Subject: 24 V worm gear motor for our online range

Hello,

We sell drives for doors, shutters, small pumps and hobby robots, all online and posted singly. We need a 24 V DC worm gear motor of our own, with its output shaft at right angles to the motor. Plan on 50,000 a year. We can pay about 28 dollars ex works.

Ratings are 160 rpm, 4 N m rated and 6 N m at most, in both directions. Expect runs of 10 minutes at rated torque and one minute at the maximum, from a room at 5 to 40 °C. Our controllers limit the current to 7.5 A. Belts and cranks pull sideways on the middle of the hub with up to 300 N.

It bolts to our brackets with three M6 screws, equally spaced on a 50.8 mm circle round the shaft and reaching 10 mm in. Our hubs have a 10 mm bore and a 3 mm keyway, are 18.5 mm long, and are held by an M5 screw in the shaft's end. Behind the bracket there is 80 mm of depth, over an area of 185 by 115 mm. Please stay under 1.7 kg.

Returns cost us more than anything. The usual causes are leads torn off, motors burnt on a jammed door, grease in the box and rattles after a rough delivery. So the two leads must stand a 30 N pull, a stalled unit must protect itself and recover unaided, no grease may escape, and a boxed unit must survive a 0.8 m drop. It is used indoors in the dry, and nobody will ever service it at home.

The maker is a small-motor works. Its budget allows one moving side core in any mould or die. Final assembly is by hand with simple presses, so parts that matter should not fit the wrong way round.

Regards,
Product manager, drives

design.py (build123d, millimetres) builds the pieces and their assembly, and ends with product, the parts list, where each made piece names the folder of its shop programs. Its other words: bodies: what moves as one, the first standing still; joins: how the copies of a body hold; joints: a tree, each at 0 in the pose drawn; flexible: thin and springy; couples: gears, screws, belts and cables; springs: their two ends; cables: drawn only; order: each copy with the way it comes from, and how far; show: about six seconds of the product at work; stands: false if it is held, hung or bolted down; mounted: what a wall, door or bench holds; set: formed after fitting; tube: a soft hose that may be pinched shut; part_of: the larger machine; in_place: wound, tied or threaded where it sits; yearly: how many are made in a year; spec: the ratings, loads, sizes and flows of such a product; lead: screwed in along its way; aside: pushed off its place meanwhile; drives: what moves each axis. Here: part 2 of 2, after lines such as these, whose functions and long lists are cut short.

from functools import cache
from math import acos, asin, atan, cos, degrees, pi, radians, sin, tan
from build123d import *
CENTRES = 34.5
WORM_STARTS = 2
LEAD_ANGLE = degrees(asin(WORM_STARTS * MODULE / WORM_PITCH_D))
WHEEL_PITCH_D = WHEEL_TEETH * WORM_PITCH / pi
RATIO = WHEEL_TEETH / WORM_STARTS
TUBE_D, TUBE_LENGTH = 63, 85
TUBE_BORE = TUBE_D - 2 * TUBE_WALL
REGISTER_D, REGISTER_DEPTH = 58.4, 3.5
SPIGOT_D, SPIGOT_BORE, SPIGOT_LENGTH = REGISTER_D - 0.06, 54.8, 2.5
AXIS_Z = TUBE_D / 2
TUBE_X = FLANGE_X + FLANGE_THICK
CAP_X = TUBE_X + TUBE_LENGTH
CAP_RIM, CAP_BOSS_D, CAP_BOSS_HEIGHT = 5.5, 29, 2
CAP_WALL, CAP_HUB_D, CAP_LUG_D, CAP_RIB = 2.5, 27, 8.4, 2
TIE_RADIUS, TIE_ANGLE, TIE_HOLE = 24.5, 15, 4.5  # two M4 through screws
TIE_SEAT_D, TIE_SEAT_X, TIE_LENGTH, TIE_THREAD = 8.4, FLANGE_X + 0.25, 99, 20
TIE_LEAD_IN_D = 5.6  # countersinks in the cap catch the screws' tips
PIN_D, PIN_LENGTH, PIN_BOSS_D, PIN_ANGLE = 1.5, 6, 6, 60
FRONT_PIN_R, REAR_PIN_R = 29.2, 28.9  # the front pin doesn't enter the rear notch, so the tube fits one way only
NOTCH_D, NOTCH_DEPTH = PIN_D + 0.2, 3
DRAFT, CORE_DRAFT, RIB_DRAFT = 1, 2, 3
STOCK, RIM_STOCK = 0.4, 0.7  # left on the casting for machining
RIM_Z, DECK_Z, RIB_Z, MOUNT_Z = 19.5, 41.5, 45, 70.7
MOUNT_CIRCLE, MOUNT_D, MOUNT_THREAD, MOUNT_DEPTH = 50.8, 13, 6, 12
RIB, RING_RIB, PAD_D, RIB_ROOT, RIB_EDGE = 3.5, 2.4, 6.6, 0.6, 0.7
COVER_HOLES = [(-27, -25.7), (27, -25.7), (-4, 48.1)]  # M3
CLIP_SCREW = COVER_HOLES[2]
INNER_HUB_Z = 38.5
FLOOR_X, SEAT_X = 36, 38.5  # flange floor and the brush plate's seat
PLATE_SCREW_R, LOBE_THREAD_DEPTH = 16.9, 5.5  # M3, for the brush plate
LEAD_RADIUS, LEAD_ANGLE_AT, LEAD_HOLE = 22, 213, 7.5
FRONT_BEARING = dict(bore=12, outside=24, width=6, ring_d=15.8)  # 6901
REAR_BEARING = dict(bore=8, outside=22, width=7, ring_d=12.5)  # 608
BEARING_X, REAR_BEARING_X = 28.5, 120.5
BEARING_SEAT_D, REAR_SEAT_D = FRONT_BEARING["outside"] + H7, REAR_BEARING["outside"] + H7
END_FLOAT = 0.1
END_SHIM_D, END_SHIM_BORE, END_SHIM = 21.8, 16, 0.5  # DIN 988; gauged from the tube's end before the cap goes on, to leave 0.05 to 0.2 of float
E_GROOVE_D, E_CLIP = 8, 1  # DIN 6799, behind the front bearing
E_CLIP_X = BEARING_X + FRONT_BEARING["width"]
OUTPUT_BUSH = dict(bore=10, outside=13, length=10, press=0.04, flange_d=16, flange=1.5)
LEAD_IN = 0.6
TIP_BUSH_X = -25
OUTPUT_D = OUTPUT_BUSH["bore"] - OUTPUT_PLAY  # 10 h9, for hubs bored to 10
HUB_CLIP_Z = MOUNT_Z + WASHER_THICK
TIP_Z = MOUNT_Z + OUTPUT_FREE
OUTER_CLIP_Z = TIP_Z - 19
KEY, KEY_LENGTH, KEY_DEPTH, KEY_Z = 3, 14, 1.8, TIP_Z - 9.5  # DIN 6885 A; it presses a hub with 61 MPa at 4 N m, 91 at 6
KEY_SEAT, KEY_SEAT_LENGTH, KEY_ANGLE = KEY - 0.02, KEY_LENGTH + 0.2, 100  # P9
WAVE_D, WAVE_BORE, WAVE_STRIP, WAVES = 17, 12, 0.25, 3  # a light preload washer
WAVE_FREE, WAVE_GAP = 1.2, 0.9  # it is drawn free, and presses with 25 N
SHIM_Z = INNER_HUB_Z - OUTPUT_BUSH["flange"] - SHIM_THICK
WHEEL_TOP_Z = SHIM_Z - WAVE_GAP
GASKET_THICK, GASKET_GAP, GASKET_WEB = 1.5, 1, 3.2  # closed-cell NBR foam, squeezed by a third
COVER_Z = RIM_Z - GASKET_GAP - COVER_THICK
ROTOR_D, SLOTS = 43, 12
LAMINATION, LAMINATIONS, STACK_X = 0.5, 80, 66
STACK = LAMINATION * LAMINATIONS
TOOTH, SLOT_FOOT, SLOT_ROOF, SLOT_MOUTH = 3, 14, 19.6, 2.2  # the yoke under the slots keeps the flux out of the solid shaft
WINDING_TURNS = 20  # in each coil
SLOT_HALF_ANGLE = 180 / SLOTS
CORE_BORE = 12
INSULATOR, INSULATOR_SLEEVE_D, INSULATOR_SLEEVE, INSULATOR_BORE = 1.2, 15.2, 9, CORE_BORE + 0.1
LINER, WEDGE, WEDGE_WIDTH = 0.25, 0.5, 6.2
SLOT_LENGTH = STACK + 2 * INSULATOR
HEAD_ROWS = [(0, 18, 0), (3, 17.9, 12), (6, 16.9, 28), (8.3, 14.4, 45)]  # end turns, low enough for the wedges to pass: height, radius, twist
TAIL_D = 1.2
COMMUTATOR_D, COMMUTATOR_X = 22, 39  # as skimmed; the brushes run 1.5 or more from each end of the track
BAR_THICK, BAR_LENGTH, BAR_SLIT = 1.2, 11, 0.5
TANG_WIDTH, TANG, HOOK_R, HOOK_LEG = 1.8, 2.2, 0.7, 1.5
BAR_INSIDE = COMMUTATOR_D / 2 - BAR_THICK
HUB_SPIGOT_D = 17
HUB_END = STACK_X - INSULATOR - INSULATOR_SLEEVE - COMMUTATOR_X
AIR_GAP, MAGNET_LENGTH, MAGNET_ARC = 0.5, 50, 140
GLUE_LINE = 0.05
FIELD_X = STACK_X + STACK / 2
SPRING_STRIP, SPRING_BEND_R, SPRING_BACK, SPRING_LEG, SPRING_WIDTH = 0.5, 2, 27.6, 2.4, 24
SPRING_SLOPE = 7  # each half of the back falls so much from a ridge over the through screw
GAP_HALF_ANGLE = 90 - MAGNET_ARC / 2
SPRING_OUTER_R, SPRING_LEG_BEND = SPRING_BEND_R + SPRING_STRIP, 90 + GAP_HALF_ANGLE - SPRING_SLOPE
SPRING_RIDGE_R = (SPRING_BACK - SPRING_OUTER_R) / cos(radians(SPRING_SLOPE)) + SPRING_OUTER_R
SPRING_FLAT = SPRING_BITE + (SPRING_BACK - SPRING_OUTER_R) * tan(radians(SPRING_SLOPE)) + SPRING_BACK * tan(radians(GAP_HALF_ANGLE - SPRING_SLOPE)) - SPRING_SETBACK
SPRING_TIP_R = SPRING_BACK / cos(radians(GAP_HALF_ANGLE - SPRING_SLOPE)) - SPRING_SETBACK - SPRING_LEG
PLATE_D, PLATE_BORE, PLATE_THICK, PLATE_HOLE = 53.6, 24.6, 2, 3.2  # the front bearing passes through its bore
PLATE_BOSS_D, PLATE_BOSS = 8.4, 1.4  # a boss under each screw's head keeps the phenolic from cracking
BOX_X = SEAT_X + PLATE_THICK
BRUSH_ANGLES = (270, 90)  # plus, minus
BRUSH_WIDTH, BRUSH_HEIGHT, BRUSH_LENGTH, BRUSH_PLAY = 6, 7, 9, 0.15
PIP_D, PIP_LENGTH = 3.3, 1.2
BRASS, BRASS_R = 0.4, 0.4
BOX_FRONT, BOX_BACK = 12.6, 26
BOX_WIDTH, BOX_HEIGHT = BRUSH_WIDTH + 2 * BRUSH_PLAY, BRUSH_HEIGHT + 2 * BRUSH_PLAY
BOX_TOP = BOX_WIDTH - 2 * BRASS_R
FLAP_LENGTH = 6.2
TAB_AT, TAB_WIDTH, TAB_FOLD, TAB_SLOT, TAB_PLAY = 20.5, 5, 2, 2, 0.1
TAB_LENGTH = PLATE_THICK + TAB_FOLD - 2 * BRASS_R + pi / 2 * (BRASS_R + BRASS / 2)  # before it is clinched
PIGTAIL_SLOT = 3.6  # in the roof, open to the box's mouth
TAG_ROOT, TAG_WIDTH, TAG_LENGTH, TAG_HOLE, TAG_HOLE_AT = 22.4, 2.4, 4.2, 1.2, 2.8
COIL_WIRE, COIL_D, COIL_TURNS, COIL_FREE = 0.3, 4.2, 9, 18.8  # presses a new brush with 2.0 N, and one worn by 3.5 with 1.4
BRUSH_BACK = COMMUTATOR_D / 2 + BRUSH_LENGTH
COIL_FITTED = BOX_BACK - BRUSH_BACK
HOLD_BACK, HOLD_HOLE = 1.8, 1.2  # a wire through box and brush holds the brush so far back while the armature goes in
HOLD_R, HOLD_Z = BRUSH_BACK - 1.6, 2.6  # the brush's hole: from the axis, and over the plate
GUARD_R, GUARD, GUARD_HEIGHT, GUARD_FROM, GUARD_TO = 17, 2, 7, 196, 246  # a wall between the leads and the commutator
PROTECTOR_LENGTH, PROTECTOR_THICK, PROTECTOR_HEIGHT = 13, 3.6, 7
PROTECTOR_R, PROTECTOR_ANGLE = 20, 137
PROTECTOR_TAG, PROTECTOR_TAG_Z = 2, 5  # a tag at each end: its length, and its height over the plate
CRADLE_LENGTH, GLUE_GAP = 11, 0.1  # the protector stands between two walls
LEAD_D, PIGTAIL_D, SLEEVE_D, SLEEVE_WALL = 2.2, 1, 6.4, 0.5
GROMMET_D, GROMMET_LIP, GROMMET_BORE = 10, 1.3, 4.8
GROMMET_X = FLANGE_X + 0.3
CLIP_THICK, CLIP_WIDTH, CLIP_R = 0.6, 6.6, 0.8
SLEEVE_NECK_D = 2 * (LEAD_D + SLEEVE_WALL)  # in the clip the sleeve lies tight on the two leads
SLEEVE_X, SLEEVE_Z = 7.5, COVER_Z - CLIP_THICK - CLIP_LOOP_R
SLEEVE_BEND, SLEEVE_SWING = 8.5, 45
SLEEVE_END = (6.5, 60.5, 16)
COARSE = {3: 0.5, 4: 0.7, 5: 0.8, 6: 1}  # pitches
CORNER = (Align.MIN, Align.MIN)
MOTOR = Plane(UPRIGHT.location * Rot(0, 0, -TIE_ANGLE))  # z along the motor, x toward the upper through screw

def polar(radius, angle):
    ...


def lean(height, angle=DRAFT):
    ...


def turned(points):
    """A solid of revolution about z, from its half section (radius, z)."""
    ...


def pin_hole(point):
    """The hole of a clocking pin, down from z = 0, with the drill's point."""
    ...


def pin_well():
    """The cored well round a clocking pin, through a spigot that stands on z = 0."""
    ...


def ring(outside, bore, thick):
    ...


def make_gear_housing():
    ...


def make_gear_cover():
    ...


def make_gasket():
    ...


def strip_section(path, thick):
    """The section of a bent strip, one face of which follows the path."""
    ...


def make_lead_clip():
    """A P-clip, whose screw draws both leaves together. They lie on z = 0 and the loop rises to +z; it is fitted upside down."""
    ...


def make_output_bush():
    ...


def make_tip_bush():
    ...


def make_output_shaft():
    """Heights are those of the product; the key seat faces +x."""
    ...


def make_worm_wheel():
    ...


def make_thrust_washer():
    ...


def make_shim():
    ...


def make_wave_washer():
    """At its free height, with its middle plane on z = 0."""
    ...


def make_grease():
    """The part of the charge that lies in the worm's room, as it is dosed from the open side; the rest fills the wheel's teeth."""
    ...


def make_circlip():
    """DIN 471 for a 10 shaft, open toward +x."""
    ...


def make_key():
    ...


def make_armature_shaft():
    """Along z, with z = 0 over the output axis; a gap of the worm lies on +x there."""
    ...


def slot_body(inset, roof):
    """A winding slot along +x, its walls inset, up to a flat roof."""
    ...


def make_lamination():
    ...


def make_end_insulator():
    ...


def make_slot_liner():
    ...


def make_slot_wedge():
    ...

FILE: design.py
def make_winding():
    """Twelve coils, lap wound; z = 0 is the middle of the stack, and the tails run to -z."""
    with BuildPart() as head:
        for height, radius, twist in HEAD_ROWS:
            with BuildSketch(Plane.XY.offset(SLOT_LENGTH / 2 + height)):
                with BuildLine():
                    for k in range(SLOTS):
                        ThreePointArc(*[polar(radius + bulge, twist + (2 * k + i) * SLOT_HALF_ANGLE) for i, bulge in ((-1, -0.3), (0, 0.9), (1, -0.3))])
                make_face()
        loft()
        Cylinder(INSULATOR_SLEEVE_D / 2, 2 * SLOT_LENGTH, mode=Mode.SUBTRACT)
    eye, hook = COMMUTATOR_D / 2 + HOOK_R, COMMUTATOR_X + BAR_LENGTH + TANG + HOOK_R - TAIL_D / 2 - FIELD_X
    side, inside = TANG_WIDTH / 2 + 0.7, -SLOT_LENGTH / 2 - HEAD_ROWS[-1][0] + 1
    with BuildPart() as tail:
        with BuildLine():
            FilletPolyline((eye, -side, inside), (eye, -side, hook), (eye, side, hook), (eye, side, inside), radius=0.7)
        with BuildSketch(Plane((eye, -side, inside))):
            Circle(TAIL_D / 2)
        sweep()
    with BuildPart() as winding:
        with BuildSketch():
            with PolarLocations(0, SLOTS):
                add(slot_body(LINER, SLOT_ROOF - WEDGE))
        extrude(amount=SLOT_LENGTH / 2, both=True)
        add(head.part)
        add(head.part, rotation=(180, 0, 0))
        with PolarLocations(0, SLOTS):
            add(tail.part)
    return winding.part


def make_commutator_bar():
    """A bar on +x, from z = 0: a lead-in for the brushes in front, a hook for the wire behind."""
    r, top, arc = COMMUTATOR_D / 2, BAR_LENGTH + TANG, 360 / SLOTS - degrees(BAR_SLIT / (COMMUTATOR_D / 2))
    with BuildSketch(Plane.XZ) as hook:
        with Locations((r + HOOK_R, top)):
            Circle(HOOK_R + BAR_THICK)
            Circle(HOOK_R, mode=Mode.SUBTRACT)
            Rectangle(r, r, align=(Align.CENTER, Align.MAX), mode=Mode.SUBTRACT)
        for x, leg in ((BAR_INSIDE, TANG), (r + 2 * HOOK_R, HOOK_LEG)):
            with Locations((x, top - leg)):
                Rectangle(BAR_THICK, leg, align=CORNER)
    with BuildPart() as bar:
        with BuildSketch(Plane.XZ.rotated((0, 0, -arc / 2))):
            Polygon((BAR_INSIDE, 0), (r - 0.4, 0), (r, 0.4), (r, BAR_LENGTH), (BAR_INSIDE, BAR_LENGTH), align=None)
        revolve(axis=Axis.Z, revolution_arc=arc)
        extrude(hook.sketch, amount=TANG_WIDTH / 2, both=True)
    return bar.part


def make_commutator_hub():
    r, spigot = CORE_BORE / 2, HUB_SPIGOT_D / 2
    return turned([(r, 0.5), (r + 0.5, 0), (BAR_INSIDE, 0), (BAR_INSIDE, BAR_LENGTH), (spigot, BAR_LENGTH), (spigot, HUB_END), (r + 0.5, HUB_END), (r, HUB_END - 0.5)])


# ================================================================ field and rear cap
def make_motor_tube():
    big, bore, seat, far = TUBE_D / 2, TUBE_BORE / 2, REGISTER_D / 2, TUBE_LENGTH
    end = [(bore, REGISTER_DEPTH), (seat, REGISTER_DEPTH), (seat, 0.3), (seat + 0.3, 0), (big - 0.2, 0), (big, 0.2)]
    with BuildPart() as tube:
        add(turned(end + [(r, far - z) for r, z in reversed(end)]))
        # a notch inside each end takes a clocking pin
        for radius, z in ((FRONT_PIN_R, 0), (REAR_PIN_R, far - NOTCH_DEPTH)):
            with BuildSketch(Plane.XY.offset(z)):
                with PolarLocations(radius, 1, PIN_ANGLE):
                    Circle(NOTCH_D / 2)
            extrude(amount=NOTCH_DEPTH, mode=Mode.SUBTRACT)
    return tube.part


def make_magnet():
    """A ferrite arc about +x."""
    inside, outside = ROTOR_D / 2 + AIR_GAP, TUBE_BORE / 2 - GLUE_LINE
    with BuildPart() as magnet:
        with BuildSketch(Plane.XZ.rotated((0, 0, -MAGNET_ARC / 2))):
            with Locations((inside, 0)):
                Rectangle(outside - inside, MAGNET_LENGTH, align=(Align.MIN, Align.CENTER))
        revolve(axis=Axis.Z, revolution_arc=MAGNET_ARC)
    return magnet.part


def make_magnet_clip():
    """A sprung channel on +x whose legs push the magnets apart; its ridged back passes between through screw and tube."""
    with BuildLine() as path:
        ridge = CenterArc((SPRING_RIDGE_R - SPRING_OUTER_R, 0), SPRING_OUTER_R, -SPRING_SLOPE, 2 * SPRING_SLOPE)
        for side, end in ((1, 1), (-1, 0)):
            back = Line(ridge @ end, ridge @ end + (ridge % end) * side * SPRING_FLAT)
            bend = JernArc(back @ 1, back % 1, SPRING_OUTER_R, side * SPRING_LEG_BEND)
            Line(bend @ 1, bend @ 1 + (bend % 1) * SPRING_LEG)
    with BuildPart() as clip:
        extrude(strip_section(path.line, SPRING_STRIP), amount=SPRING_WIDTH / 2, both=True)
    return clip.part


CAP_FLOOR, CAP_LUG_Z = CAP_RIM - CAP_WALL, 0.5 - SPIGOT_LENGTH
CAP_HUB_Z = REAR_BEARING_X - CAP_X
CAP_SHOULDER = CAP_HUB_Z + REAR_BEARING["width"] + END_FLOAT + END_SHIM
CAP_WELL_D, CAP_WELL = 18, CAP_RIM + CAP_BOSS_HEIGHT - 2.2


def cap_pin_well():
    return Pos(*polar(REAR_PIN_R, PIN_ANGLE)) * Rot(180, 0, 0) * pin_well()


@cache
def cap_casting():
    """z = 0 is the end of the tube. The inside, with its hub, ribs and lugs."""
    big, boss, spigot, bore, hub, seat = (d / 2 for d in (TUBE_D, CAP_BOSS_D, SPIGOT_D, SPIGOT_BORE, CAP_HUB_D, REAR_BEARING["outside"]))
    top, low = CAP_RIM + CAP_BOSS_HEIGHT, -SPIGOT_LENGTH - STOCK
    with BuildPart() as casting:
        with BuildSketch(Plane.XZ) as section_:
            Polygon((0, top), (boss - lean(CAP_BOSS_HEIGHT, 5), top), (boss, CAP_RIM), (big - lean(CAP_RIM + STOCK, CORE_DRAFT), CAP_RIM), (big, -STOCK), (spigot + STOCK + 0.1, -STOCK), (spigot + STOCK, low),
                    (bore, low), (bore - lean(CAP_FLOOR - low, 4), CAP_FLOOR), (hub + lean(CAP_FLOOR - CAP_HUB_Z, RIB_DRAFT), CAP_FLOOR), (hub, CAP_HUB_Z - STOCK),
                    (seat - 0.25, CAP_HUB_Z - STOCK), (seat - 0.8, CAP_SHOULDER - STOCK), (CAP_WELL_D / 2, CAP_SHOULDER - STOCK), (CAP_WELL_D / 2 - 0.1, CAP_WELL), (0, CAP_WELL), align=None)
            fillet([v for v in section_.vertices() if v.Y > CAP_RIM - 0.01 and v.X > hub], 0.4)
        revolve(axis=Axis.Z)
        with BuildSketch(Plane.XY.offset(CAP_FLOOR + 0.5)):
            with PolarLocations(TIE_RADIUS, 2):
                Circle(CAP_LUG_D / 2)
        extrude(amount=CAP_LUG_Z - CAP_FLOOR - 0.5, taper=RIB_DRAFT)
        with BuildSketch(Plane.XY.offset(CAP_FLOOR + 0.5)):
            with PolarLocations((hub + bore) / 2, 6):
                Rectangle(bore - hub + 2, CAP_RIB + 0.4)
        extrude(amount=-CAP_FLOOR - 0.5, taper=RIB_DRAFT)
        fillet(casting.faces().filter_by(Plane.XY).filter_by_position(Axis.Z, CAP_FLOOR - 0.1, CAP_FLOOR + 0.1).edges(), RIB_ROOT)
        with BuildPart(mode=Mode.PRIVATE) as pin_boss:
            with BuildSketch(Plane.XY.offset(low)):
                with PolarLocations(REAR_PIN_R, 1, PIN_ANGLE):
                    Circle(PIN_BOSS_D / 2)
            extrude(amount=CAP_FLOOR + 0.5 - low, taper=-RIB_DRAFT)
            Cylinder(spigot - 0.5, 4 * CAP_RIM, mode=Mode.INTERSECT)
        add(pin_boss.part)
        add(cap_pin_well(), mode=Mode.SUBTRACT)
    return casting.part


def make_rear_cap():
    spigot, seat, out, lug = SPIGOT_D / 2, REAR_SEAT_D / 2, TUBE_D / 2 + 1, CAP_LUG_Z
    with BuildPart() as cap:
        add(cap_casting())
        # spigot, shoulder and the seat of the 608 bearing are turned in one chucking
        add(turned([(0, CAP_SHOULDER), (seat, CAP_SHOULDER), (seat, CAP_HUB_Z + LEAD_IN), (seat + LEAD_IN, CAP_HUB_Z), (CAP_HUB_D / 2 + 2, CAP_HUB_Z), (CAP_HUB_D / 2 + 2, -SPIGOT_LENGTH),
                    (spigot - 0.3, -SPIGOT_LENGTH), (spigot, 0.3 - SPIGOT_LENGTH), (spigot, 0), (out, 0), (out, CAP_HUB_Z - 1), (0, CAP_HUB_Z - 1)]), mode=Mode.SUBTRACT)
        with PolarLocations(TIE_RADIUS, 2):
            add(turned([(0, lug), (TIE_LEAD_IN_D / 2, lug), (4 / 2, lug + (TIE_LEAD_IN_D - 4) / 2), (4 / 2, 2 * CAP_RIM), (0, 2 * CAP_RIM)]), mode=Mode.SUBTRACT)
        with Locations((*polar(REAR_PIN_R, PIN_ANGLE), -SPIGOT_LENGTH)):
            add(pin_hole(118), rotation=(180, 0, 0), mode=Mode.SUBTRACT)
    return cap.part


# ================================================================ brushgear
@cache
def plate_blank():
    with BuildSketch() as blank:
        Circle(PLATE_D / 2)
        for angle, radius, width in ((0, TIE_RADIUS, 6), (180, TIE_RADIUS, 6), (LEAD_ANGLE_AT, LEAD_RADIUS, 7)):
            with Locations(Rot(0, 0, angle) * Pos(radius - width / 2, 0)):
                SlotOverall(20, width, align=(Align.MIN, Align.CENTER), mode=Mode.SUBTRACT)
        with PolarLocations(FRONT_PIN_R, 1, PIN_ANGLE):
            Circle(PIN_BOSS_D / 2 + 0.6, mode=Mode.SUBTRACT)  # round the pin's boss, so that the plate fits one way only
        fillet([v for v in blank.vertices() if Vector(v).length > PLATE_D / 2 - 0.01 and abs(v.Y) > 1], 1)
        Circle(PLATE_BORE / 2, mode=Mode.SUBTRACT)
        with GridLocations(BOX_WIDTH - 2 * TAB_PLAY + TAB_SLOT, 2 * TAB_AT, 2, 2):
            Rectangle(TAB_SLOT, TAB_WIDTH + 2 * TAB_PLAY, mode=Mode.SUBTRACT)
    return blank.sketch


def make_brush_plate():
    with BuildPart() as plate:
        extrude(plate_blank(), amount=PLATE_THICK)
        # the boxes' tabs are clinched round these edges
        fillet([e for e in plate.edges().group_by(Axis.Z)[0].filter_by(Axis.Y) if abs(e.center().X) < BOX_WIDTH / 2], BRASS_R)
        with BuildSketch(Plane.XY.offset(PLATE_THICK)):
            SlotArc(CenterArc((0, 0), GUARD_R - GUARD / 2, GUARD_FROM, GUARD_TO - GUARD_FROM, mode=Mode.PRIVATE), GUARD)
            with PolarLocations(PROTECTOR_R, 1, PROTECTOR_ANGLE), GridLocations(PROTECTOR_THICK + 2 * GLUE_GAP + GUARD, 0, 2, 1):
                SlotOverall(CRADLE_LENGTH, GUARD, rotation=90)
        extrude(amount=GUARD_HEIGHT, taper=DRAFT)
        with BuildSketch(Plane.XY.offset(PLATE_THICK)):
            with PolarLocations(PLATE_SCREW_R, 2):
                Circle(PLATE_BOSS_D / 2)
        extrude(amount=PLATE_BOSS, taper=RIB_DRAFT)
        with PolarLocations(PLATE_SCREW_R, 2):
            Hole(PLATE_HOLE / 2)
    return plate.part


def make_thermal_protector():
    """Standing on z = 0 and lying along y, with a solder tag at each end."""
    with BuildPart() as protector:
        with BuildSketch():
            RectangleRounded(PROTECTOR_THICK, PROTECTOR_LENGTH, 1)
        extrude(amount=PROTECTOR_HEIGHT)
        with Locations((0, 0, PROTECTOR_TAG_Z)):
            Box(BRASS, PROTECTOR_LENGTH + 2 * PROTECTOR_TAG, TAG_WIDTH)
    return protector.part


def brush_box(folded):
    """Along +x, standing on z = 0: a channel with a slot for the pigtail, a flap for the spring, a solder tag, and two tabs through the plate."""
    half, back, roof = BOX_WIDTH / 2, BOX_BACK - BRASS_R, BOX_HEIGHT + BRASS
    with BuildLine() as channel:
        FilletPolyline((-half, 0), (-half, BOX_HEIGHT), (half, BOX_HEIGHT), (half, 0), radius=BRASS_R)
    with BuildLine() as flap:
        bend = JernArc((back, BOX_HEIGHT), (1, 0), BRASS_R, -90)
        Line(bend @ 1, bend @ 1 - Vector(0, FLAP_LENGTH))
    with BuildLine() as tag:
        bend = JernArc((TAG_ROOT, roof), (-1, 0), BRASS_R, -90)
        Line(bend @ 1, bend @ 1 + Vector(0, TAG_LENGTH))
    with BuildSketch(Plane.YZ.offset(TAB_AT)) as tabs:
        with Locations((half, 0)):
            Rectangle(BRASS, PLATE_THICK + BRASS if folded else TAB_LENGTH, align=(Align.MIN, Align.MAX))
        if folded:
            with Locations((half, -PLATE_THICK)):
                Rectangle(TAB_FOLD, BRASS, align=(Align.MAX, Align.MAX))
            fillet(tabs.vertices().group_by(Axis.Y)[0].sort_by(Axis.X)[-1], BRASS_R + BRASS)
            fillet(tabs.vertices().sort_by_distance((half, -PLATE_THICK, 0))[0], BRASS_R)
        mirror(about=Plane.YZ)
    with BuildPart() as box:
        extrude(Plane.YZ.offset(BOX_FRONT) * strip_section(channel.line, BRASS), amount=back - BOX_FRONT, dir=(1, 0, 0))
        with Locations((BOX_FRONT, 0, BOX_HEIGHT)):
            Box(TAG_ROOT - BOX_FRONT, PIGTAIL_SLOT, 1, align=(Align.MIN, Align.CENTER, Align.CENTER), mode=Mode.SUBTRACT)
        with Locations((HOLD_R + HOLD_BACK, 0, HOLD_Z)):
            Cylinder(HOLD_HOLE / 2, 2 * BOX_WIDTH, rotation=(90, 0, 0), mode=Mode.SUBTRACT)
        extrude(Plane.XZ * strip_section(flap.line, BRASS), amount=BOX_TOP / 2 - BRASS, both=True)
        extrude(Plane.XZ * strip_section(tag.line, BRASS), amount=TAG_WIDTH / 2, both=True)
        with Locations((TAG_ROOT, 0, roof + BRASS_R + TAG_HOLE_AT)):
            Cylinder(TAG_HOLE / 2, 3, rotation=(0, 90, 0), mode=Mode.SUBTRACT)
        extrude(tabs.sketch, amount=TAB_WIDTH / 2, both=True)
    return box.part


def make_brush_box():
    return brush_box(folded=True)


def make_brush():
    """Along +x from the commutator's axis, bedded to the commutator, with a pip for its spring and a hole for the hold-back wire."""
    with BuildPart() as brush:
        Box(BRUSH_BACK, BRUSH_WIDTH, BRUSH_HEIGHT, align=(Align.MIN, Align.CENTER, Align.CENTER))
        chamfer(brush.edges().filter_by(Axis.X), 0.4)
        Cylinder(COMMUTATOR_D / 2, BRUSH_HEIGHT, rotation=(0, 0, 180), mode=Mode.SUBTRACT)
        with BuildSketch(Plane.YZ.offset(BRUSH_BACK)):
            Circle(PIP_D / 2)
        extrude(amount=PIP_LENGTH)
        with Locations((HOLD_R, 0, HOLD_Z - BOX_HEIGHT / 2)):
            Cylinder(HOLD_HOLE / 2, BRUSH_WIDTH, rotation=(90, 0, 0), mode=Mode.SUBTRACT)
    return brush.part


def make_brush_spring():
    return ring(COIL_D, COIL_D - 2 * COIL_WIRE, COIL_FITTED)


# ================================================================ leads
def make_grommet():
    r, neck, big, panel = GROMMET_BORE / 2, LEAD_HOLE / 2, GROMMET_D / 2, FLOOR_X - GROMMET_X
    with BuildPart() as grommet:
        add(turned([(r, -GROMMET_LIP), (big, -GROMMET_LIP), (big, 0), (neck, 0), (neck, panel), (big, panel), (big, panel + GROMMET_LIP), (r, panel + GROMMET_LIP)]))
        fillet([grommet.edges().filter_by(GeomType.CIRCLE).group_by(SortBy.RADIUS)[-1].sort_by(Axis.Z)[end] for end in (0, -1)], 1.1)
    return grommet.part


def on_motor(radius, angle, x):
    """A point by its radius and angle about the motor's axis and its place along it."""
    return MOTOR.from_local_coords((*polar(radius, angle), x))


@cache
def sleeve_path():
    """From the grommet along the cover, round through the clip and out beside the tunnel."""
    start = on_motor(LEAD_RADIUS, LEAD_ANGLE_AT, GROMMET_X - GROMMET_LIP)
    swing = SLEEVE_X + SLEEVE_BEND * (2 * sin(radians(SLEEVE_SWING)) + 1)
    with BuildLine() as plan:
        Line((start.X, start.Y), (swing, start.Y))
        away = JernArc((swing, start.Y), (-1, 0), SLEEVE_BEND, SLEEVE_SWING)
        back = JernArc(away @ 1, away % 1, SLEEVE_BEND, -90 - SLEEVE_SWING)
    run = Wire(plan.edges())
    points = [run @ t + Vector(0, 0, start.Z + (SLEEVE_Z - start.Z) * t * t * (3 - 2 * t)) for t in (k / 12 for k in range(13))]
    in_clip = [(SLEEVE_X, CLIP_SCREW[1] + k * CLIP_WIDTH / 2, SLEEVE_Z) for k in (0, 1)]
    return Spline(*points, *in_clip, SLEEVE_END)


def across_sleeve(t):
    """The plane across the sleeve at that part of its length, with x level."""
    return Plane(sleeve_path() @ t, x_dir=(sleeve_path() % t).cross(Vector(0, 0, 1)), z_dir=sleeve_path() % t)


def make_sleeve():
    with BuildPart() as sleeve:
        for inset, mode in ((0, Mode.ADD), (SLEEVE_WALL, Mode.SUBTRACT)):
            for plane in (across_sleeve(k / 20) for k in range(21)):
                clear_of_clip = min(max((plane.origin - Vector(SLEEVE_X, CLIP_SCREW[1], SLEEVE_Z)).length - CLIP_WIDTH / 2 - 1, 0) / 6, 1)
                with BuildSketch(plane):
                    Circle((SLEEVE_NECK_D + (SLEEVE_D - SLEEVE_NECK_D) * clear_of_clip) / 2 - inset)
            loft(mode=mode)
    return sleeve.part


# ================================================================ standard parts
def pan_screw(d, length):
    """ISO 7045, with its cross recess."""
    head, height = {3: (5.6, 2.4), 4: (8, 3.1)}[d]
    with BuildPart() as screw:
        with BuildSketch(Plane.XZ):
            with BuildLine():
                Polyline((head / 2, 0.42 * height), (head / 2, 0), (d / 2, 0), (d / 2, 0.12 * d - length), (0.38 * d, -length), (0, -length), (0, height), (0.25 * head, height))
                RadiusArc((0.25 * head, height), (head / 2, 0.42 * height), 0.62 * height)
            make_face()
        revolve(axis=Axis.Z)
        with BuildSketch(Plane.XZ):
            Polygon((-0.27 * head, height), (-0.08 * head, 0.35 * height), (0.08 * head, 0.35 * height), (0.27 * head, height), align=None)
        wing = extrude(amount=0.1 * d, both=True, mode=Mode.SUBTRACT)
        add(wing, rotation=(0, 0, 90), mode=Mode.SUBTRACT)
    return screw.part


M4_WASHER, M4_SPRING_WASHER = 0.5, 0.9


def make_spring_washer():
    """DIN 127 M4, pressed flat."""
    with BuildPart() as washer:
        add(ring(7.6, 4.1, M4_SPRING_WASHER))
        Box(5, 0.4, 3, align=(Align.MIN, Align.CENTER, Align.CENTER), mode=Mode.SUBTRACT)
    return washer.part


def make_e_clip():
    """DIN 6799 for a groove of 8, open toward +x."""
    with BuildPart() as clip:
        with BuildSketch():
            Circle(E_GROOVE_D)
            Circle(E_GROOVE_D / 2, mode=Mode.SUBTRACT)
            Polygon((0, -3.3), (2.8, -3.3), (9, -4.4), (9, 4.4), (2.8, 3.3), (0, 3.3), align=None, mode=Mode.SUBTRACT)
            with PolarLocations(E_GROOVE_D / 2, 2, 115, 260):
                RectangleRounded(2.8, 4, 0.6, mode=Mode.SUBTRACT)
        extrude(amount=E_CLIP)
    return clip.part


def make_clocking_pin():
    """ISO 8752, slit toward -x, with a chamfer at each end."""
    r, bore = PIN_D / 2, PIN_D / 2 - 0.3
    with BuildPart() as pin:
        add(turned([(bore, 0), (r - 0.15, 0), (r, 0.35), (r, PIN_LENGTH - 0.35), (r - 0.15, PIN_LENGTH), (bore, PIN_LENGTH)]))
        Box(PIN_D, 0.15, PIN_LENGTH, align=(Align.MAX, Align.CENTER, Align.MIN), mode=Mode.SUBTRACT)
    return pin.part


def inner_ring(bore, outside, width, ring_d):
    return ring(ring_d, bore, width)


def outer_ring(bore, outside, width, ring_d):
    """With balls and seals, which lie a little below the rings' faces."""
    r, lip, big = ring_d / 2 + 0.05, outside / 2 - 1.7, outside / 2
    return turned([(r, 0.3), (lip, 0.3), (lip, 0), (big - 0.3, 0), (big, 0.3), (big, width - 0.3), (big - 0.3, width), (lip, width), (lip, width - 0.3), (r, width - 0.3)])


def along_motor(x, angle=0, flipped=False):
    """A place on the motor's axis, turned about it; flipped, the piece's z points to the gearbox."""
    return MOTOR.location * Pos(0, 0, x) * Rot(0, 0, angle) * Rot(180 * flipped, 0, 0)


SLOT_ANGLES = [k * 360 / SLOTS for k in range(SLOTS)]
TIE_ANGLES = (0, 180)
MESH_ANGLE = 90 + TIE_ANGLE  # about the motor's axis, from the upper through screw to the wheel
BRUSH_X = BOX_X + BOX_HEIGHT / 2
TIE_HEAD_X = TIE_SEAT_X - M4_WASHER - M4_SPRING_WASHER
FLIP = Rot(180, 0, 0)


def cable(points, d, finish, start=None, end=None):
    """A cable on the frame through the points, heading at each from the one before to the one after."""
    points = [Vector(p) for p in points]
    ways = [(points[min(k + 1, len(points) - 1)] - p).normalized() + (p - points[max(k - 1, 0)]).normalized() if 0 < k < len(points) - 1 else None for k, p in enumerate(points)]
    ways[0], ways[-1] = Vector(start) if start else points[1] - points[0], Vector(end) if end else points[-1] - points[-2]
    return {"d": d, "finish": finish, "through": [["frame", [round(v, 2) for v in p], [round(v, 3) for v in way.normalized()]] for p, way in zip(points, ways)]}

def lead(side, inside, outside, finish):
    """From its tag to its free end; the two leads lie one over the other in the grommet, and side by side in the clip."""
    apart = side * LEAD_D / 2
    sleeved = [across_sleeve(k / 12).from_local_coords(polar(-apart, 90 - 30 * min(max(k - 5, 0), 3))) for k in range(13)]
    mouth = on_motor(LEAD_RADIUS, LEAD_ANGLE_AT, BOX_X) + Vector(0, 0, apart)
    return cable([*(on_motor(*p) for p in inside), mouth + Vector(2, 0, 0), mouth, *sleeved, *outside], LEAD_D, finish)


TAG_X = BOX_X + BOX_HEIGHT + BRASS + BRASS_R + TAG_HOLE_AT
TAG_R = TAG_ROOT - BRASS_R + LEAD_D / 2
RED_INSIDE = [(TAG_R, 270, TAG_X), (TAG_R, 255, TAG_X), (TAG_R, 236, TAG_X), (TAG_R, 220, TAG_X - 2.6)]  # radius, angle, place
PROTECTOR_X = BOX_X + PROTECTOR_TAG_Z
PROTECTOR_SPAN = degrees(atan((PROTECTOR_LENGTH + PROTECTOR_TAG) / 2 / PROTECTOR_R))  # from its middle to a tag
PROTECTOR_TAG_R = PROTECTOR_R / cos(radians(PROTECTOR_SPAN))
BLACK_INSIDE = [(PROTECTOR_TAG_R, PROTECTOR_ANGLE + PROTECTOR_SPAN, PROTECTOR_X), (20.6, 170, PROTECTOR_X + 1.2), (20.4, 186, PROTECTOR_X + 1.6), (20.6, 203, PROTECTOR_X + 0.2)]
LINK = [(PROTECTOR_TAG_R, PROTECTOR_ANGLE - PROTECTOR_SPAN, PROTECTOR_X), (22.4, 105, TAG_X - 2), (TAG_R, 90, TAG_X)]
LINK_D = 1.6
RED_OUTSIDE = [(5.5, 70, 17), (-1, 83, 17), (-18, 105, 17), (-49, 119, 17), (-77, 112, 17), (-99, 98, 17)]
BLACK_OUTSIDE = [(1, 71, 17), (-8, 81, 17), (-27, 94, 17), (-51, 99, 17), (-75, 94, 17), (-97, 86, 17)]


def pigtail(angle, way):
    """The braid from a brush through the slot of its box to the tag: 14 long, where a brush worn by 3.5 needs 8."""
    root, tag = BRUSH_BACK - 2.4, TAG_ROOT - BRASS_R - BRASS - PIGTAIL_D / 2
    loop = [(root, 0, BOX_X + BOX_HEIGHT - BRUSH_PLAY), (root, 2, TAG_X - 2), (root + 0.6, 10, TAG_X + 0.8), (root + 2.2, 15, TAG_X + 1.4), (tag, 9, TAG_X + 0.6), (tag, 0, TAG_X)]
    return cable([on_motor(r, angle + way * turn, x) for r, turn, x in loop], PIGTAIL_D, "copper")


def spring(copy, start, end):
    return {"copy": copy, "from": ["frame", list(start)], "to": ["frame", list(end)]}


def copies(name, count):
    return [f"{name}-{k + 1}" for k in range(count)]


if __name__ == "__main__":
    output_bush, circlip, pin, insulator = make_output_bush(), make_circlip(), make_clocking_pin(), make_end_insulator()
    lamination, liner, wedge, bar = make_lamination(), make_slot_liner(), make_slot_wedge(), make_commutator_bar()
    magnet, magnet_clip, brush_holder, brush, brush_spring = make_magnet(), make_magnet_clip(), make_brush_box(), make_brush(), make_brush_spring()
    m3_screw, through_screw = pan_screw(3, 8), pan_screw(4, TIE_LENGTH)
    washer, spring_washer = ring(8, 4.3, M4_WASHER), make_spring_washer()
    assembly = Compound(children=[
        Location((0, 0, 0)) * make_gear_housing(),  # Gear housing-1
        Pos(0, 0, INNER_HUB_Z - OUTPUT_BUSH["flange"]) * output_bush,  # Output bush-1
        Pos(0, 0, MOUNT_Z) * FLIP * output_bush,  # Output bush-2
        along_motor(TIP_BUSH_X) * make_tip_bush(),  # Tip bush-1
        Pos(0, 0, RIM_Z - (GASKET_GAP + GASKET_THICK) / 2) * make_gasket(),  # Gasket-1
        Pos(0, 0, COVER_Z) * make_gear_cover(),  # Gear cover-1
        *[Pos(*hole, COVER_Z - 2 * CLIP_THICK * (hole == CLIP_SCREW)) * FLIP * m3_screw for hole in COVER_HOLES],  # Cover screw
        Pos(*CLIP_SCREW, COVER_Z) * FLIP * make_lead_clip(),  # Lead clip-1
        Location((0, 0, 0)) * make_sleeve(),  # Sleeve-1
        along_motor(GROMMET_X, LEAD_ANGLE_AT) * Pos(LEAD_RADIUS, 0) * make_grommet(),  # Grommet-1
        Rot(0, 0, KEY_ANGLE) * make_output_shaft(),  # Output shaft-1
        Pos(0, 0, AXIS_Z) * Rot(0, 0, 90) * make_worm_wheel(),  # Worm wheel-1
        Pos(0, 0, SHIM_Z) * make_shim(),  # Shim-1
        Pos(0, 0, WHEEL_TOP_Z + WAVE_GAP / 2) * make_wave_washer(),  # Wave washer-1
        Location((0, 0, 0)) * make_grease(),  # Grease-1
        Pos(0, 0, MOUNT_Z) * make_thrust_washer(),  # Thrust washer-1
        Pos(0, 0, HUB_CLIP_Z) * Rot(0, 0, 165) * circlip,  # Circlip-1
        Pos(0, 0, OUTER_CLIP_Z) * Rot(0, 0, 25) * circlip,  # Circlip-2
        Rot(0, 0, KEY_ANGLE) * Pos(OUTPUT_D / 2 - KEY_DEPTH, 0, KEY_Z) * make_key(),  # Key-1
        along_motor(0, MESH_ANGLE + 180 / WORM_STARTS) * make_armature_shaft(),  # Armature shaft-1
        *[along_motor(STACK_X + k * LAMINATION) * lamination for k in range(LAMINATIONS)],  # Lamination
        along_motor(STACK_X, flipped=True) * insulator,  # End insulator-1
        along_motor(STACK_X + STACK) * insulator,  # End insulator-2
        *[along_motor(STACK_X - INSULATOR, a) * liner for a in SLOT_ANGLES],  # Slot liner
        *[along_motor(FIELD_X, a) * Pos(SLOT_ROOF - WEDGE, 0) * Rot(0, 90, 0) * wedge for a in SLOT_ANGLES],  # Slot wedge
        along_motor(FIELD_X) * make_winding(),  # Winding-1
        along_motor(COMMUTATOR_X) * make_commutator_hub(),  # Commutator hub-1
        *[along_motor(COMMUTATOR_X, a) * bar for a in SLOT_ANGLES],  # Commutator bar
        along_motor(E_CLIP_X, TIE_ANGLE) * make_e_clip(),  # E-clip-1
        along_motor(BEARING_X) * inner_ring(**FRONT_BEARING),  # Bearing inner ring-1
        along_motor(BEARING_X) * outer_ring(**FRONT_BEARING),  # Bearing outer ring-1
        along_motor(REAR_BEARING_X) * inner_ring(**REAR_BEARING),  # Rear bearing inner ring-1
        along_motor(REAR_BEARING_X) * outer_ring(**REAR_BEARING),  # Rear bearing outer ring-1
        along_motor(CAP_X + CAP_SHOULDER - END_SHIM) * ring(END_SHIM_D, END_SHIM_BORE, END_SHIM),  # End shim-1
        along_motor(SEAT_X) * make_brush_plate(),  # Brush plate-1
        along_motor(BOX_X, PROTECTOR_ANGLE) * Pos(PROTECTOR_R, 0) * make_thermal_protector(),  # Thermal protector-1
        *[along_motor(BOX_X + PLATE_BOSS, a) * Pos(PLATE_SCREW_R, 0) * m3_screw for a in TIE_ANGLES],  # Plate screw
        *[along_motor(BOX_X, a) * brush_holder for a in BRUSH_ANGLES],  # Brush box
        *[along_motor(BRUSH_X, a) * brush for a in BRUSH_ANGLES],  # Brush
        *[along_motor(BRUSH_X, a) * Pos(BRUSH_BACK, 0) * Rot(0, 90, 0) * brush_spring for a in BRUSH_ANGLES],  # Brush spring
        along_motor(TUBE_X) * make_motor_tube(),  # Motor tube-1
        *[along_motor(FIELD_X, a) * magnet for a in BRUSH_ANGLES],  # Magnet
        *[along_motor(FIELD_X, a) * magnet_clip for a in TIE_ANGLES],  # Magnet clip
        along_motor(CAP_X) * make_rear_cap(),  # Rear cap-1
        along_motor(TUBE_X + SPIGOT_LENGTH - PIN_LENGTH, PIN_ANGLE) * Pos(FRONT_PIN_R, 0) * pin,  # Clocking pin-1
        along_motor(CAP_X - SPIGOT_LENGTH, PIN_ANGLE) * Pos(REAR_PIN_R, 0) * pin,  # Clocking pin-2
        *[along_motor(TIE_SEAT_X, a, True) * Pos(TIE_RADIUS, 0) * washer for a in TIE_ANGLES],  # Washer
        *[along_motor(TIE_SEAT_X - M4_WASHER, a, True) * Pos(TIE_RADIUS, 0) * spring_washer for a in TIE_ANGLES],  # Spring washer
        *[along_motor(TIE_HEAD_X, a, True) * Pos(TIE_RADIUS, 0) * through_screw for a in TIE_ANGLES],  # Through screw
    ])

ALONG, BACK, UP, DOWN = [1, 0, 0], [-1, 0, 0], [0, 0, 1], [0, 0, -1]
LAMINATION_COPIES, LINERS, WEDGES, BARS = copies("Lamination", LAMINATIONS), copies("Slot liner", SLOTS), copies("Slot wedge", SLOTS), copies("Commutator bar", SLOTS)
FRONT_RINGS, REAR_RINGS = ["Bearing inner ring-1", "Bearing outer ring-1"], ["Rear bearing inner ring-1", "Rear bearing outer ring-1"]
COMMUTATOR = "hook commutator, 12 copper bars in phenolic, 22 x 12 x 17"
BRUSH_WAYS = [list(on_motor(1, a, 0) - MOTOR.origin) for a in BRUSH_ANGLES]

product = {
    "name": "DC worm gearmotor",
    "yearly": 50000,
    "part_of": "door, shutter, pump or robot drive",
    "stands": False,
    "mounted": ["Gear housing-1"],
    "pieces": {
        "Gear housing": {"folder": "gear_housing", "material": "aluminium A380", "finish": "aluminium"},
        "Output bush": {"folder": "output_bush", "material": "sintered bronze", "finish": "bronze"},
        "Tip bush": {"folder": "tip_bush", "material": "sintered bronze", "finish": "bronze"},
        "Gasket": {"folder": "gasket", "material": "foam", "finish": "black rubber"},
        "Gear cover": {"folder": "gear_cover", "material": "steel DC01", "finish": "zinc steel"},
        "Lead clip": {"folder": "lead_clip", "material": "steel DC01", "finish": "zinc steel"},
        "Output shaft": {"folder": "output_shaft", "material": "steel C45", "finish": "polished steel"},
        "Worm wheel": {"folder": "worm_wheel", "material": "acetal (POM)", "finish": "white plastic"},
        "Shim": {"folder": "shim", "material": "spring steel", "finish": "steel"},
        "Thrust washer": {"folder": "thrust_washer", "material": "spring steel", "finish": "steel"},
        "Armature shaft": {"folder": "armature_shaft", "material": "steel C45", "finish": "steel"},
        "Lamination": {"folder": "lamination", "material": "electrical steel M400-50A", "finish": "steel"},
        "End insulator": {"folder": "end_insulator", "material": "PBT-GF30 V0", "finish": "white plastic"},
        "Slot liner": {"folder": "slot_liner", "material": "PET", "finish": "white plastic", "flexible": True},
        "Slot wedge": {"folder": "slot_wedge", "material": "PET", "finish": "white plastic"},
        "Brush plate": {"folder": "brush_plate", "material": "bakelite", "finish": "brown plastic"},
        "Brush box": {"folder": "brush_box", "material": "brass C260", "finish": "brass", "set": True},
        "Brush spring": {"folder": "brush_spring", "material": "spring steel", "finish": "steel"},
        "Motor tube": {"folder": "motor_tube", "material": "mild steel S235", "finish": "black paint"},
        "Magnet clip": {"folder": "magnet_clip", "material": "spring steel", "finish": "blackened steel", "flexible": True},
        "Rear cap": {"folder": "rear_cap", "material": "aluminium A380", "finish": "aluminium"},
        "Winding": {"bought": f"enamelled copper magnet wire 0.63 mm, class 180, wound in place as {SLOTS} coils of {WINDING_TURNS} turns, 24 V 5 A", "material": "copper", "finish": "copper", "grams": 120},
        "Commutator hub": {"bought": COMMUTATOR, "material": "bakelite", "finish": "brown plastic", "grams": 4},
        "Commutator bar": {"bought": COMMUTATOR, "material": "copper", "finish": "copper", "grams": 0.7},
        "Magnet": {"bought": "ferrite arc magnet Y30H-2, radially oriented, HcJ 310 kA/m, R28 x R22 x 50, 140 degrees", "material": "ferrite", "finish": "dark grey plastic", "grams": 88},
        "Brush": {"bought": "copper-graphite carbon brush 6 x 7 x 9 with pigtail and hold-back hole, 8 A", "material": "carbon", "finish": "black plastic", "grams": 1.3},
        "Thermal protector": {"bought": "bimetal thermal cut-out, 24 V DC 10 A, opens at 110 C or within 5 s at 30 A, resets itself", "material": "PBT-GF30 V0", "finish": "white plastic", "grams": 1.2},
        # Both ball bearings are the sealed kind, 2RS
        "Bearing inner ring": {"bought": "BEARING 6901"},
        "Bearing outer ring": {"bought": "BEARING 6901"},
        "Rear bearing inner ring": {"bought": "BEARING 608"},
        "Rear bearing outer ring": {"bought": "BEARING 608"},
        "End shim": {"bought": "shim ring DIN 988 16 x 22 x 0.5", "material": "spring steel", "finish": "steel", "grams": 0.7},
        "E-clip": {"bought": f"DIN6799 {E_GROOVE_D}"},
        "Clocking pin": {"bought": f"slotted spring pin ISO 8752 {PIN_D} x {PIN_LENGTH}", "material": "spring steel", "finish": "blackened steel", "grams": 0.05},
        "Circlip": {"bought": "circlip DIN 471 10 x 1", "material": "spring steel", "finish": "blackened steel", "grams": 0.4, "flexible": True},
        "Key": {"bought": f"parallel key DIN 6885 A {KEY} x {KEY} x {KEY_LENGTH}", "material": "steel C45", "finish": "steel", "grams": 0.9},
        "Wave washer": {"bought": f"preload wave washer {WAVE_BORE} x {WAVE_D} x {WAVE_STRIP}, {WAVES} waves, {WAVE_FREE} high when free, 25 N at {WAVE_GAP}", "material": "spring steel",
                        "finish": "blackened steel", "grams": 0.2, "flexible": True},
        "Grease": {"bought": "gear grease for plastics, lithium soap in PAO with PTFE, NLGI 2, 10 g, for life", "material": "grease", "finish": "#d9c27a plastic", "grams": 10},
        # All five M3 screws carry a locking patch
        "Cover screw": {"bought": "ISO7045 M3x8", "finish": "zinc steel"},
        "Plate screw": {"bought": "ISO7045 M3x8", "finish": "zinc steel"},
        "Through screw": {"bought": f"motor through bolt M4 x {TIE_LENGTH}, cross-recessed pan head, yellow zinc", "material": "bolt steel 23MnB4", "grams": 10.6,
                          "finish": "brass",
                          "threads": [{"male": True, "d": 4, "pitch": COARSE[4], "from": [0, 0, TIE_THREAD - TIE_LENGTH], "to": [0, 0, -TIE_LENGTH]}]},
        "Washer": {"bought": "small washer ISO 7092, 4.3 x 8 x 0.5", "material": "mild steel S235", "finish": "zinc steel", "grams": 0.1},
        "Spring washer": {"bought": "spring lock washer DIN 127 M4", "material": "spring steel", "finish": "zinc steel", "grams": 0.2},
        "Grommet": {"bought": "rubber grommet 4.8 x 7.5 x 10", "material": "rubber NBR", "finish": "black rubber", "grams": 0.3},
        "Sleeve": {"bought": "soft PVC sleeving VW-1, 6.4 x 0.5", "material": "PVC", "finish": "black rubber", "grams": 0.6, "flexible": True, "tube": SLEEVE_D},
    },
    "bodies": {
        "frame": ["Gear housing-1"],
        "output": ["Output shaft-1", "Worm wheel-1", "Key-1", "Circlip-1", "Circlip-2", "Thrust washer-1", "Shim-1", "Wave washer-1"],
        "armature": ["Armature shaft-1", *LAMINATION_COPIES, "End insulator-1", "End insulator-2", *LINERS, *WEDGES, "Winding-1", "Commutator hub-1", *BARS,
                     "E-clip-1", "Bearing inner ring-1", "Rear bearing inner ring-1"],
    },
    "joins": [
        *[[b, "Gear housing-1", "press"] for b in ("Output bush-1", "Output bush-2", "Tip bush-1", "Clocking pin-1")],
        ["Clocking pin-2", "Rear cap-1", "press"],
        ["Worm wheel-1", "Output shaft-1", "overmould"],
        ["Key-1", "Output shaft-1", "press"],
        *[[c, "Output shaft-1", "snap"] for c in copies("Circlip", 2)],
        *[[c, "Armature shaft-1", "press"] for c in (*LAMINATION_COPIES, "Commutator hub-1", "Bearing inner ring-1", "Rear bearing inner ring-1")],
        *[[a, b, "press"] for a, b in zip(LAMINATION_COPIES, LAMINATION_COPIES[1:])],  # four pegs in four pits, pressed home in the blanking die
        ["E-clip-1", "Armature shaft-1", "snap"],
        *[["Winding-1", b, "weld"] for b in BARS],  # each tail is fused in its hook by an electrode
        *[["Winding-1", c, "tie"] for c in copies("End insulator", 2)],
        *[["Winding-1", c, "glue"] for c in LINERS + WEDGES],  # the impregnating varnish
        ["Thermal protector-1", "Brush plate-1", "glue"],  # epoxy, between the walls of its cradle
        *[[c, "Brush plate-1", "stake"] for c in copies("Brush box", 2)],  # the tabs are folded under the plate
        *[[c, "Motor tube-1", "glue"] for c in copies("Magnet", 2)],  # epoxy; the clips press them into it
        ["Grommet-1", "Gear housing-1", "snap"],
    ],
    "joints": [
        {"name": "output", "type": "hinge", "on": "frame", "moves": "output", "at": [0, 0, MOUNT_Z], "axis": UP},
        {"name": "armature", "type": "hinge", "on": "frame", "moves": "armature", "at": [BEARING_X, CENTRES, AXIS_Z], "axis": ALONG},
    ],
    "couples": [{"follows": "armature", "drive": "output", "ratio": RATIO, "between": ["Armature shaft-1", "Worm wheel-1"]}],
    # 0.063 N m/A x 18.5 x 77% (greased), with 0.5 A idle, gives 4 N m at 5 A and 155 rpm, and 6 N m at 7.2 A.
    "drives": [{"joint": "output", "by": ["Magnet-1", "Winding-1"], "rated": 4, "peak": 6, "speed": 960, "brake": False}],
    "springs": [*[spring(f"Brush spring-{k + 1}", on_motor(BOX_BACK, a, BRUSH_X), on_motor(BRUSH_BACK, a, BRUSH_X)) for k, a in enumerate(BRUSH_ANGLES)],
                *[spring(f"Magnet clip-{k + 1}", *[on_motor(SPRING_TIP_R, a + side * GAP_HALF_ANGLE, FIELD_X) for side in (1, -1)]) for k, a in enumerate(TIE_ANGLES)]],
    # Supply: one rail, 24 V DC from the host's fused reversing bridge, whose stop cuts it; 5 A rated, limited there to 7.5 A.
    # It has no slip clutch yet, which holds up its release: until it has one, the host must stop it ahead of a hard end stop, which can strip the wheel.
    # Motor: red lead (1 mm2) > tag of Brush box-1 > pigtail > Brush-1 > bars > Winding-1 > bars > Brush-2 > pigtail > tag of Brush box-2 > link (1 mm2) > Thermal protector-1 > black lead.
    # Leads, link and pigtails are soldered to the tags, and the leads' free ends are bare. There is no brake, encoder, sensor or board. Swapping the leads reverses it.
    "cables": [lead(-1, RED_INSIDE, RED_OUTSIDE, "red plastic"), lead(1, BLACK_INSIDE, BLACK_OUTSIDE, "black plastic"), cable([on_motor(*p) for p in LINK], LINK_D, "black plastic"),
               *[pigtail(a, way) for a, way in zip(BRUSH_ANGLES, (1, -1))]],
    "order": [
        {"put": ["Gear housing-1"]},
        {"put": ["Output bush-1"], "from": DOWN, "travel": 45},
        {"put": ["Output bush-2"], "from": UP, "travel": 15},
        {"put": ["Tip bush-1"], "from": ALONG, "travel": 75},
        {"put": ["Grommet-1"], "from": ALONG, "travel": 15},
        {"put": ["Clocking pin-1"], "from": ALONG, "travel": 10},
        {"group": "brushgear", "steps": [
            {"put": ["Brush plate-1"]},
            {"put": copies("Brush box", 2), "from": ALONG, "travel": 10},
            {"put": ["Thermal protector-1"], "from": ALONG, "travel": 10},
            # Each brush slides in with its pigtail in the box's slot, and is pinned back.
            *[{"put": [f"{name}-{k + 1}"], "path": [[-v * reach for v in way], [25, 0, 0]]} for k, way in enumerate(BRUSH_WAYS) for name, reach in (("Brush spring", 23), ("Brush", 11))]]},
        {"put": ["@brushgear"], "from": ALONG, "travel": 15},
        {"put": copies("Plate screw", 2), "from": ALONG, "travel": 25},
        {"group": "armature", "steps": [
            {"put": ["Armature shaft-1"]},
            # The die presses each lamination onto the pegs of the one before; the stack leaves it as one block.
            {"group": "stack", "steps": [{"put": LAMINATION_COPIES[:1]}, *[{"put": [c], "from": ALONG, "travel": 2} for c in LAMINATION_COPIES[1:]]]},
            {"put": ["@stack"], "from": ALONG, "travel": 65},
            {"put": ["End insulator-1"], "from": BACK, "travel": 95},
            {"put": ["End insulator-2"], "from": ALONG, "travel": 25},
            {"put": ["Commutator hub-1", *BARS], "from": BACK, "travel": 85},  # the press's nest lines its hooks up with the slots
            {"put": LINERS, "from": ALONG, "travel": 65},
            {"put": ["Winding-1"], "in_place": "wound"},
            {"put": WEDGES, "from": ALONG, "travel": 65},
            # Once varnished, the armature runs on its journals: the track is skimmed (run-out 0.02, bar to bar 0.005), and putty on the end turns balances it to G6.3.
            {"put": ["E-clip-1"], "from": DOWN, "travel": 15},
            {"put": FRONT_RINGS, "from": BACK, "travel": 62},  # both bearings are pressed by their inner rings
            {"put": REAR_RINGS, "from": ALONG, "travel": 10}]},
        # The hold-back wires are then drawn out sideways, over the spigot.
        {"put": ["@armature"], "from": ALONG, "travel": 85, "aside": {c: [v * HOLD_BACK for v in way] for c, way in zip(copies("Brush", 2), BRUSH_WAYS)}},
        {"group": "field", "steps": [
            {"put": ["Motor tube-1"]},
            {"put": copies("Magnet", 2), "from": ALONG, "travel": 70},  # glued, then magnetised, on mandrels that locate on the tube's front end and its notch
            {"put": copies("Magnet clip", 2), "from": ALONG, "travel": 55}]},
        {"put": ["@field"], "from": ALONG, "travel": 95},  # the worm is gripped through the open gear room, against the magnets' pull
        {"group": "cap", "steps": [{"put": ["Rear cap-1"]}, {"put": ["Clocking pin-2"], "from": BACK, "travel": 10}, {"put": ["End shim-1"], "from": BACK, "travel": 15}]},
        {"put": ["@cap"], "from": ALONG, "travel": 15},
        {"put": copies("Washer", 2), "from": BACK, "travel": 75},
        {"put": copies("Spring washer", 2), "from": BACK, "travel": 75},
        {"put": copies("Through screw", 2), "from": BACK, "travel": 170},
        {"group": "wheel", "steps": [
            {"put": ["Output shaft-1"]},
            {"put": ["Worm wheel-1"], "from": DOWN, "travel": 20},  # moulded on the shaft's knurl
            {"put": ["Wave washer-1"], "from": UP, "travel": 70},
            {"put": ["Shim-1"], "from": UP, "travel": 70}]},
        {"put": ["@wheel"], "from": DOWN, "travel": 105, "lead": pi * WHEEL_PITCH_D / tan(radians(LEAD_ANGLE)), "at": [0, 0, AXIS_Z]},
        {"put": ["Thrust washer-1"], "from": UP, "travel": 35},
        {"put": ["Circlip-1"], "from": UP, "travel": 35},
        {"put": ["Circlip-2"], "from": UP, "travel": 25},
        {"put": ["Key-1"], "from": [*polar(1, KEY_ANGLE), 0], "travel": 8},
        {"put": ["Grease-1"], "from": DOWN, "travel": 20},  # dosed onto the worm and into the teeth, while the wheel turns once
        {"put": ["Gasket-1"], "from": DOWN, "travel": 25},
        {"put": ["Gear cover-1"], "from": DOWN, "travel": 25},
        {"put": ["Lead clip-1"], "from": DOWN, "travel": 25},
        {"put": ["Sleeve-1"], "in_place": "threaded"},  # with the clip's leaves spread; its screw draws them shut
        {"put": copies("Cover screw", 3), "from": DOWN, "travel": 30},
    ],
    "show": [{"move": {"output": 360}, "seconds": 3, "steady": True}, {"move": {"output": 0}, "seconds": 3, "steady": True}],
    "spec": {
        "grams": 1500,
        "size": [166.6, 101, TIP_Z],
        "volts": 24,
        "watts": 125,
        "mates": [["Gear housing-1", f"PCD {MOUNT_CIRCLE}"], ["Gear housing-1", "M6"], ["Output shaft-1", "M5"]],
        "loads": [{"joint": "output", "newton_metres": 6}, {"on": "Output shaft-1", "newtons": 300, "way": [0, -1, 0], "at": [0, 0, KEY_Z]}],
    },
}
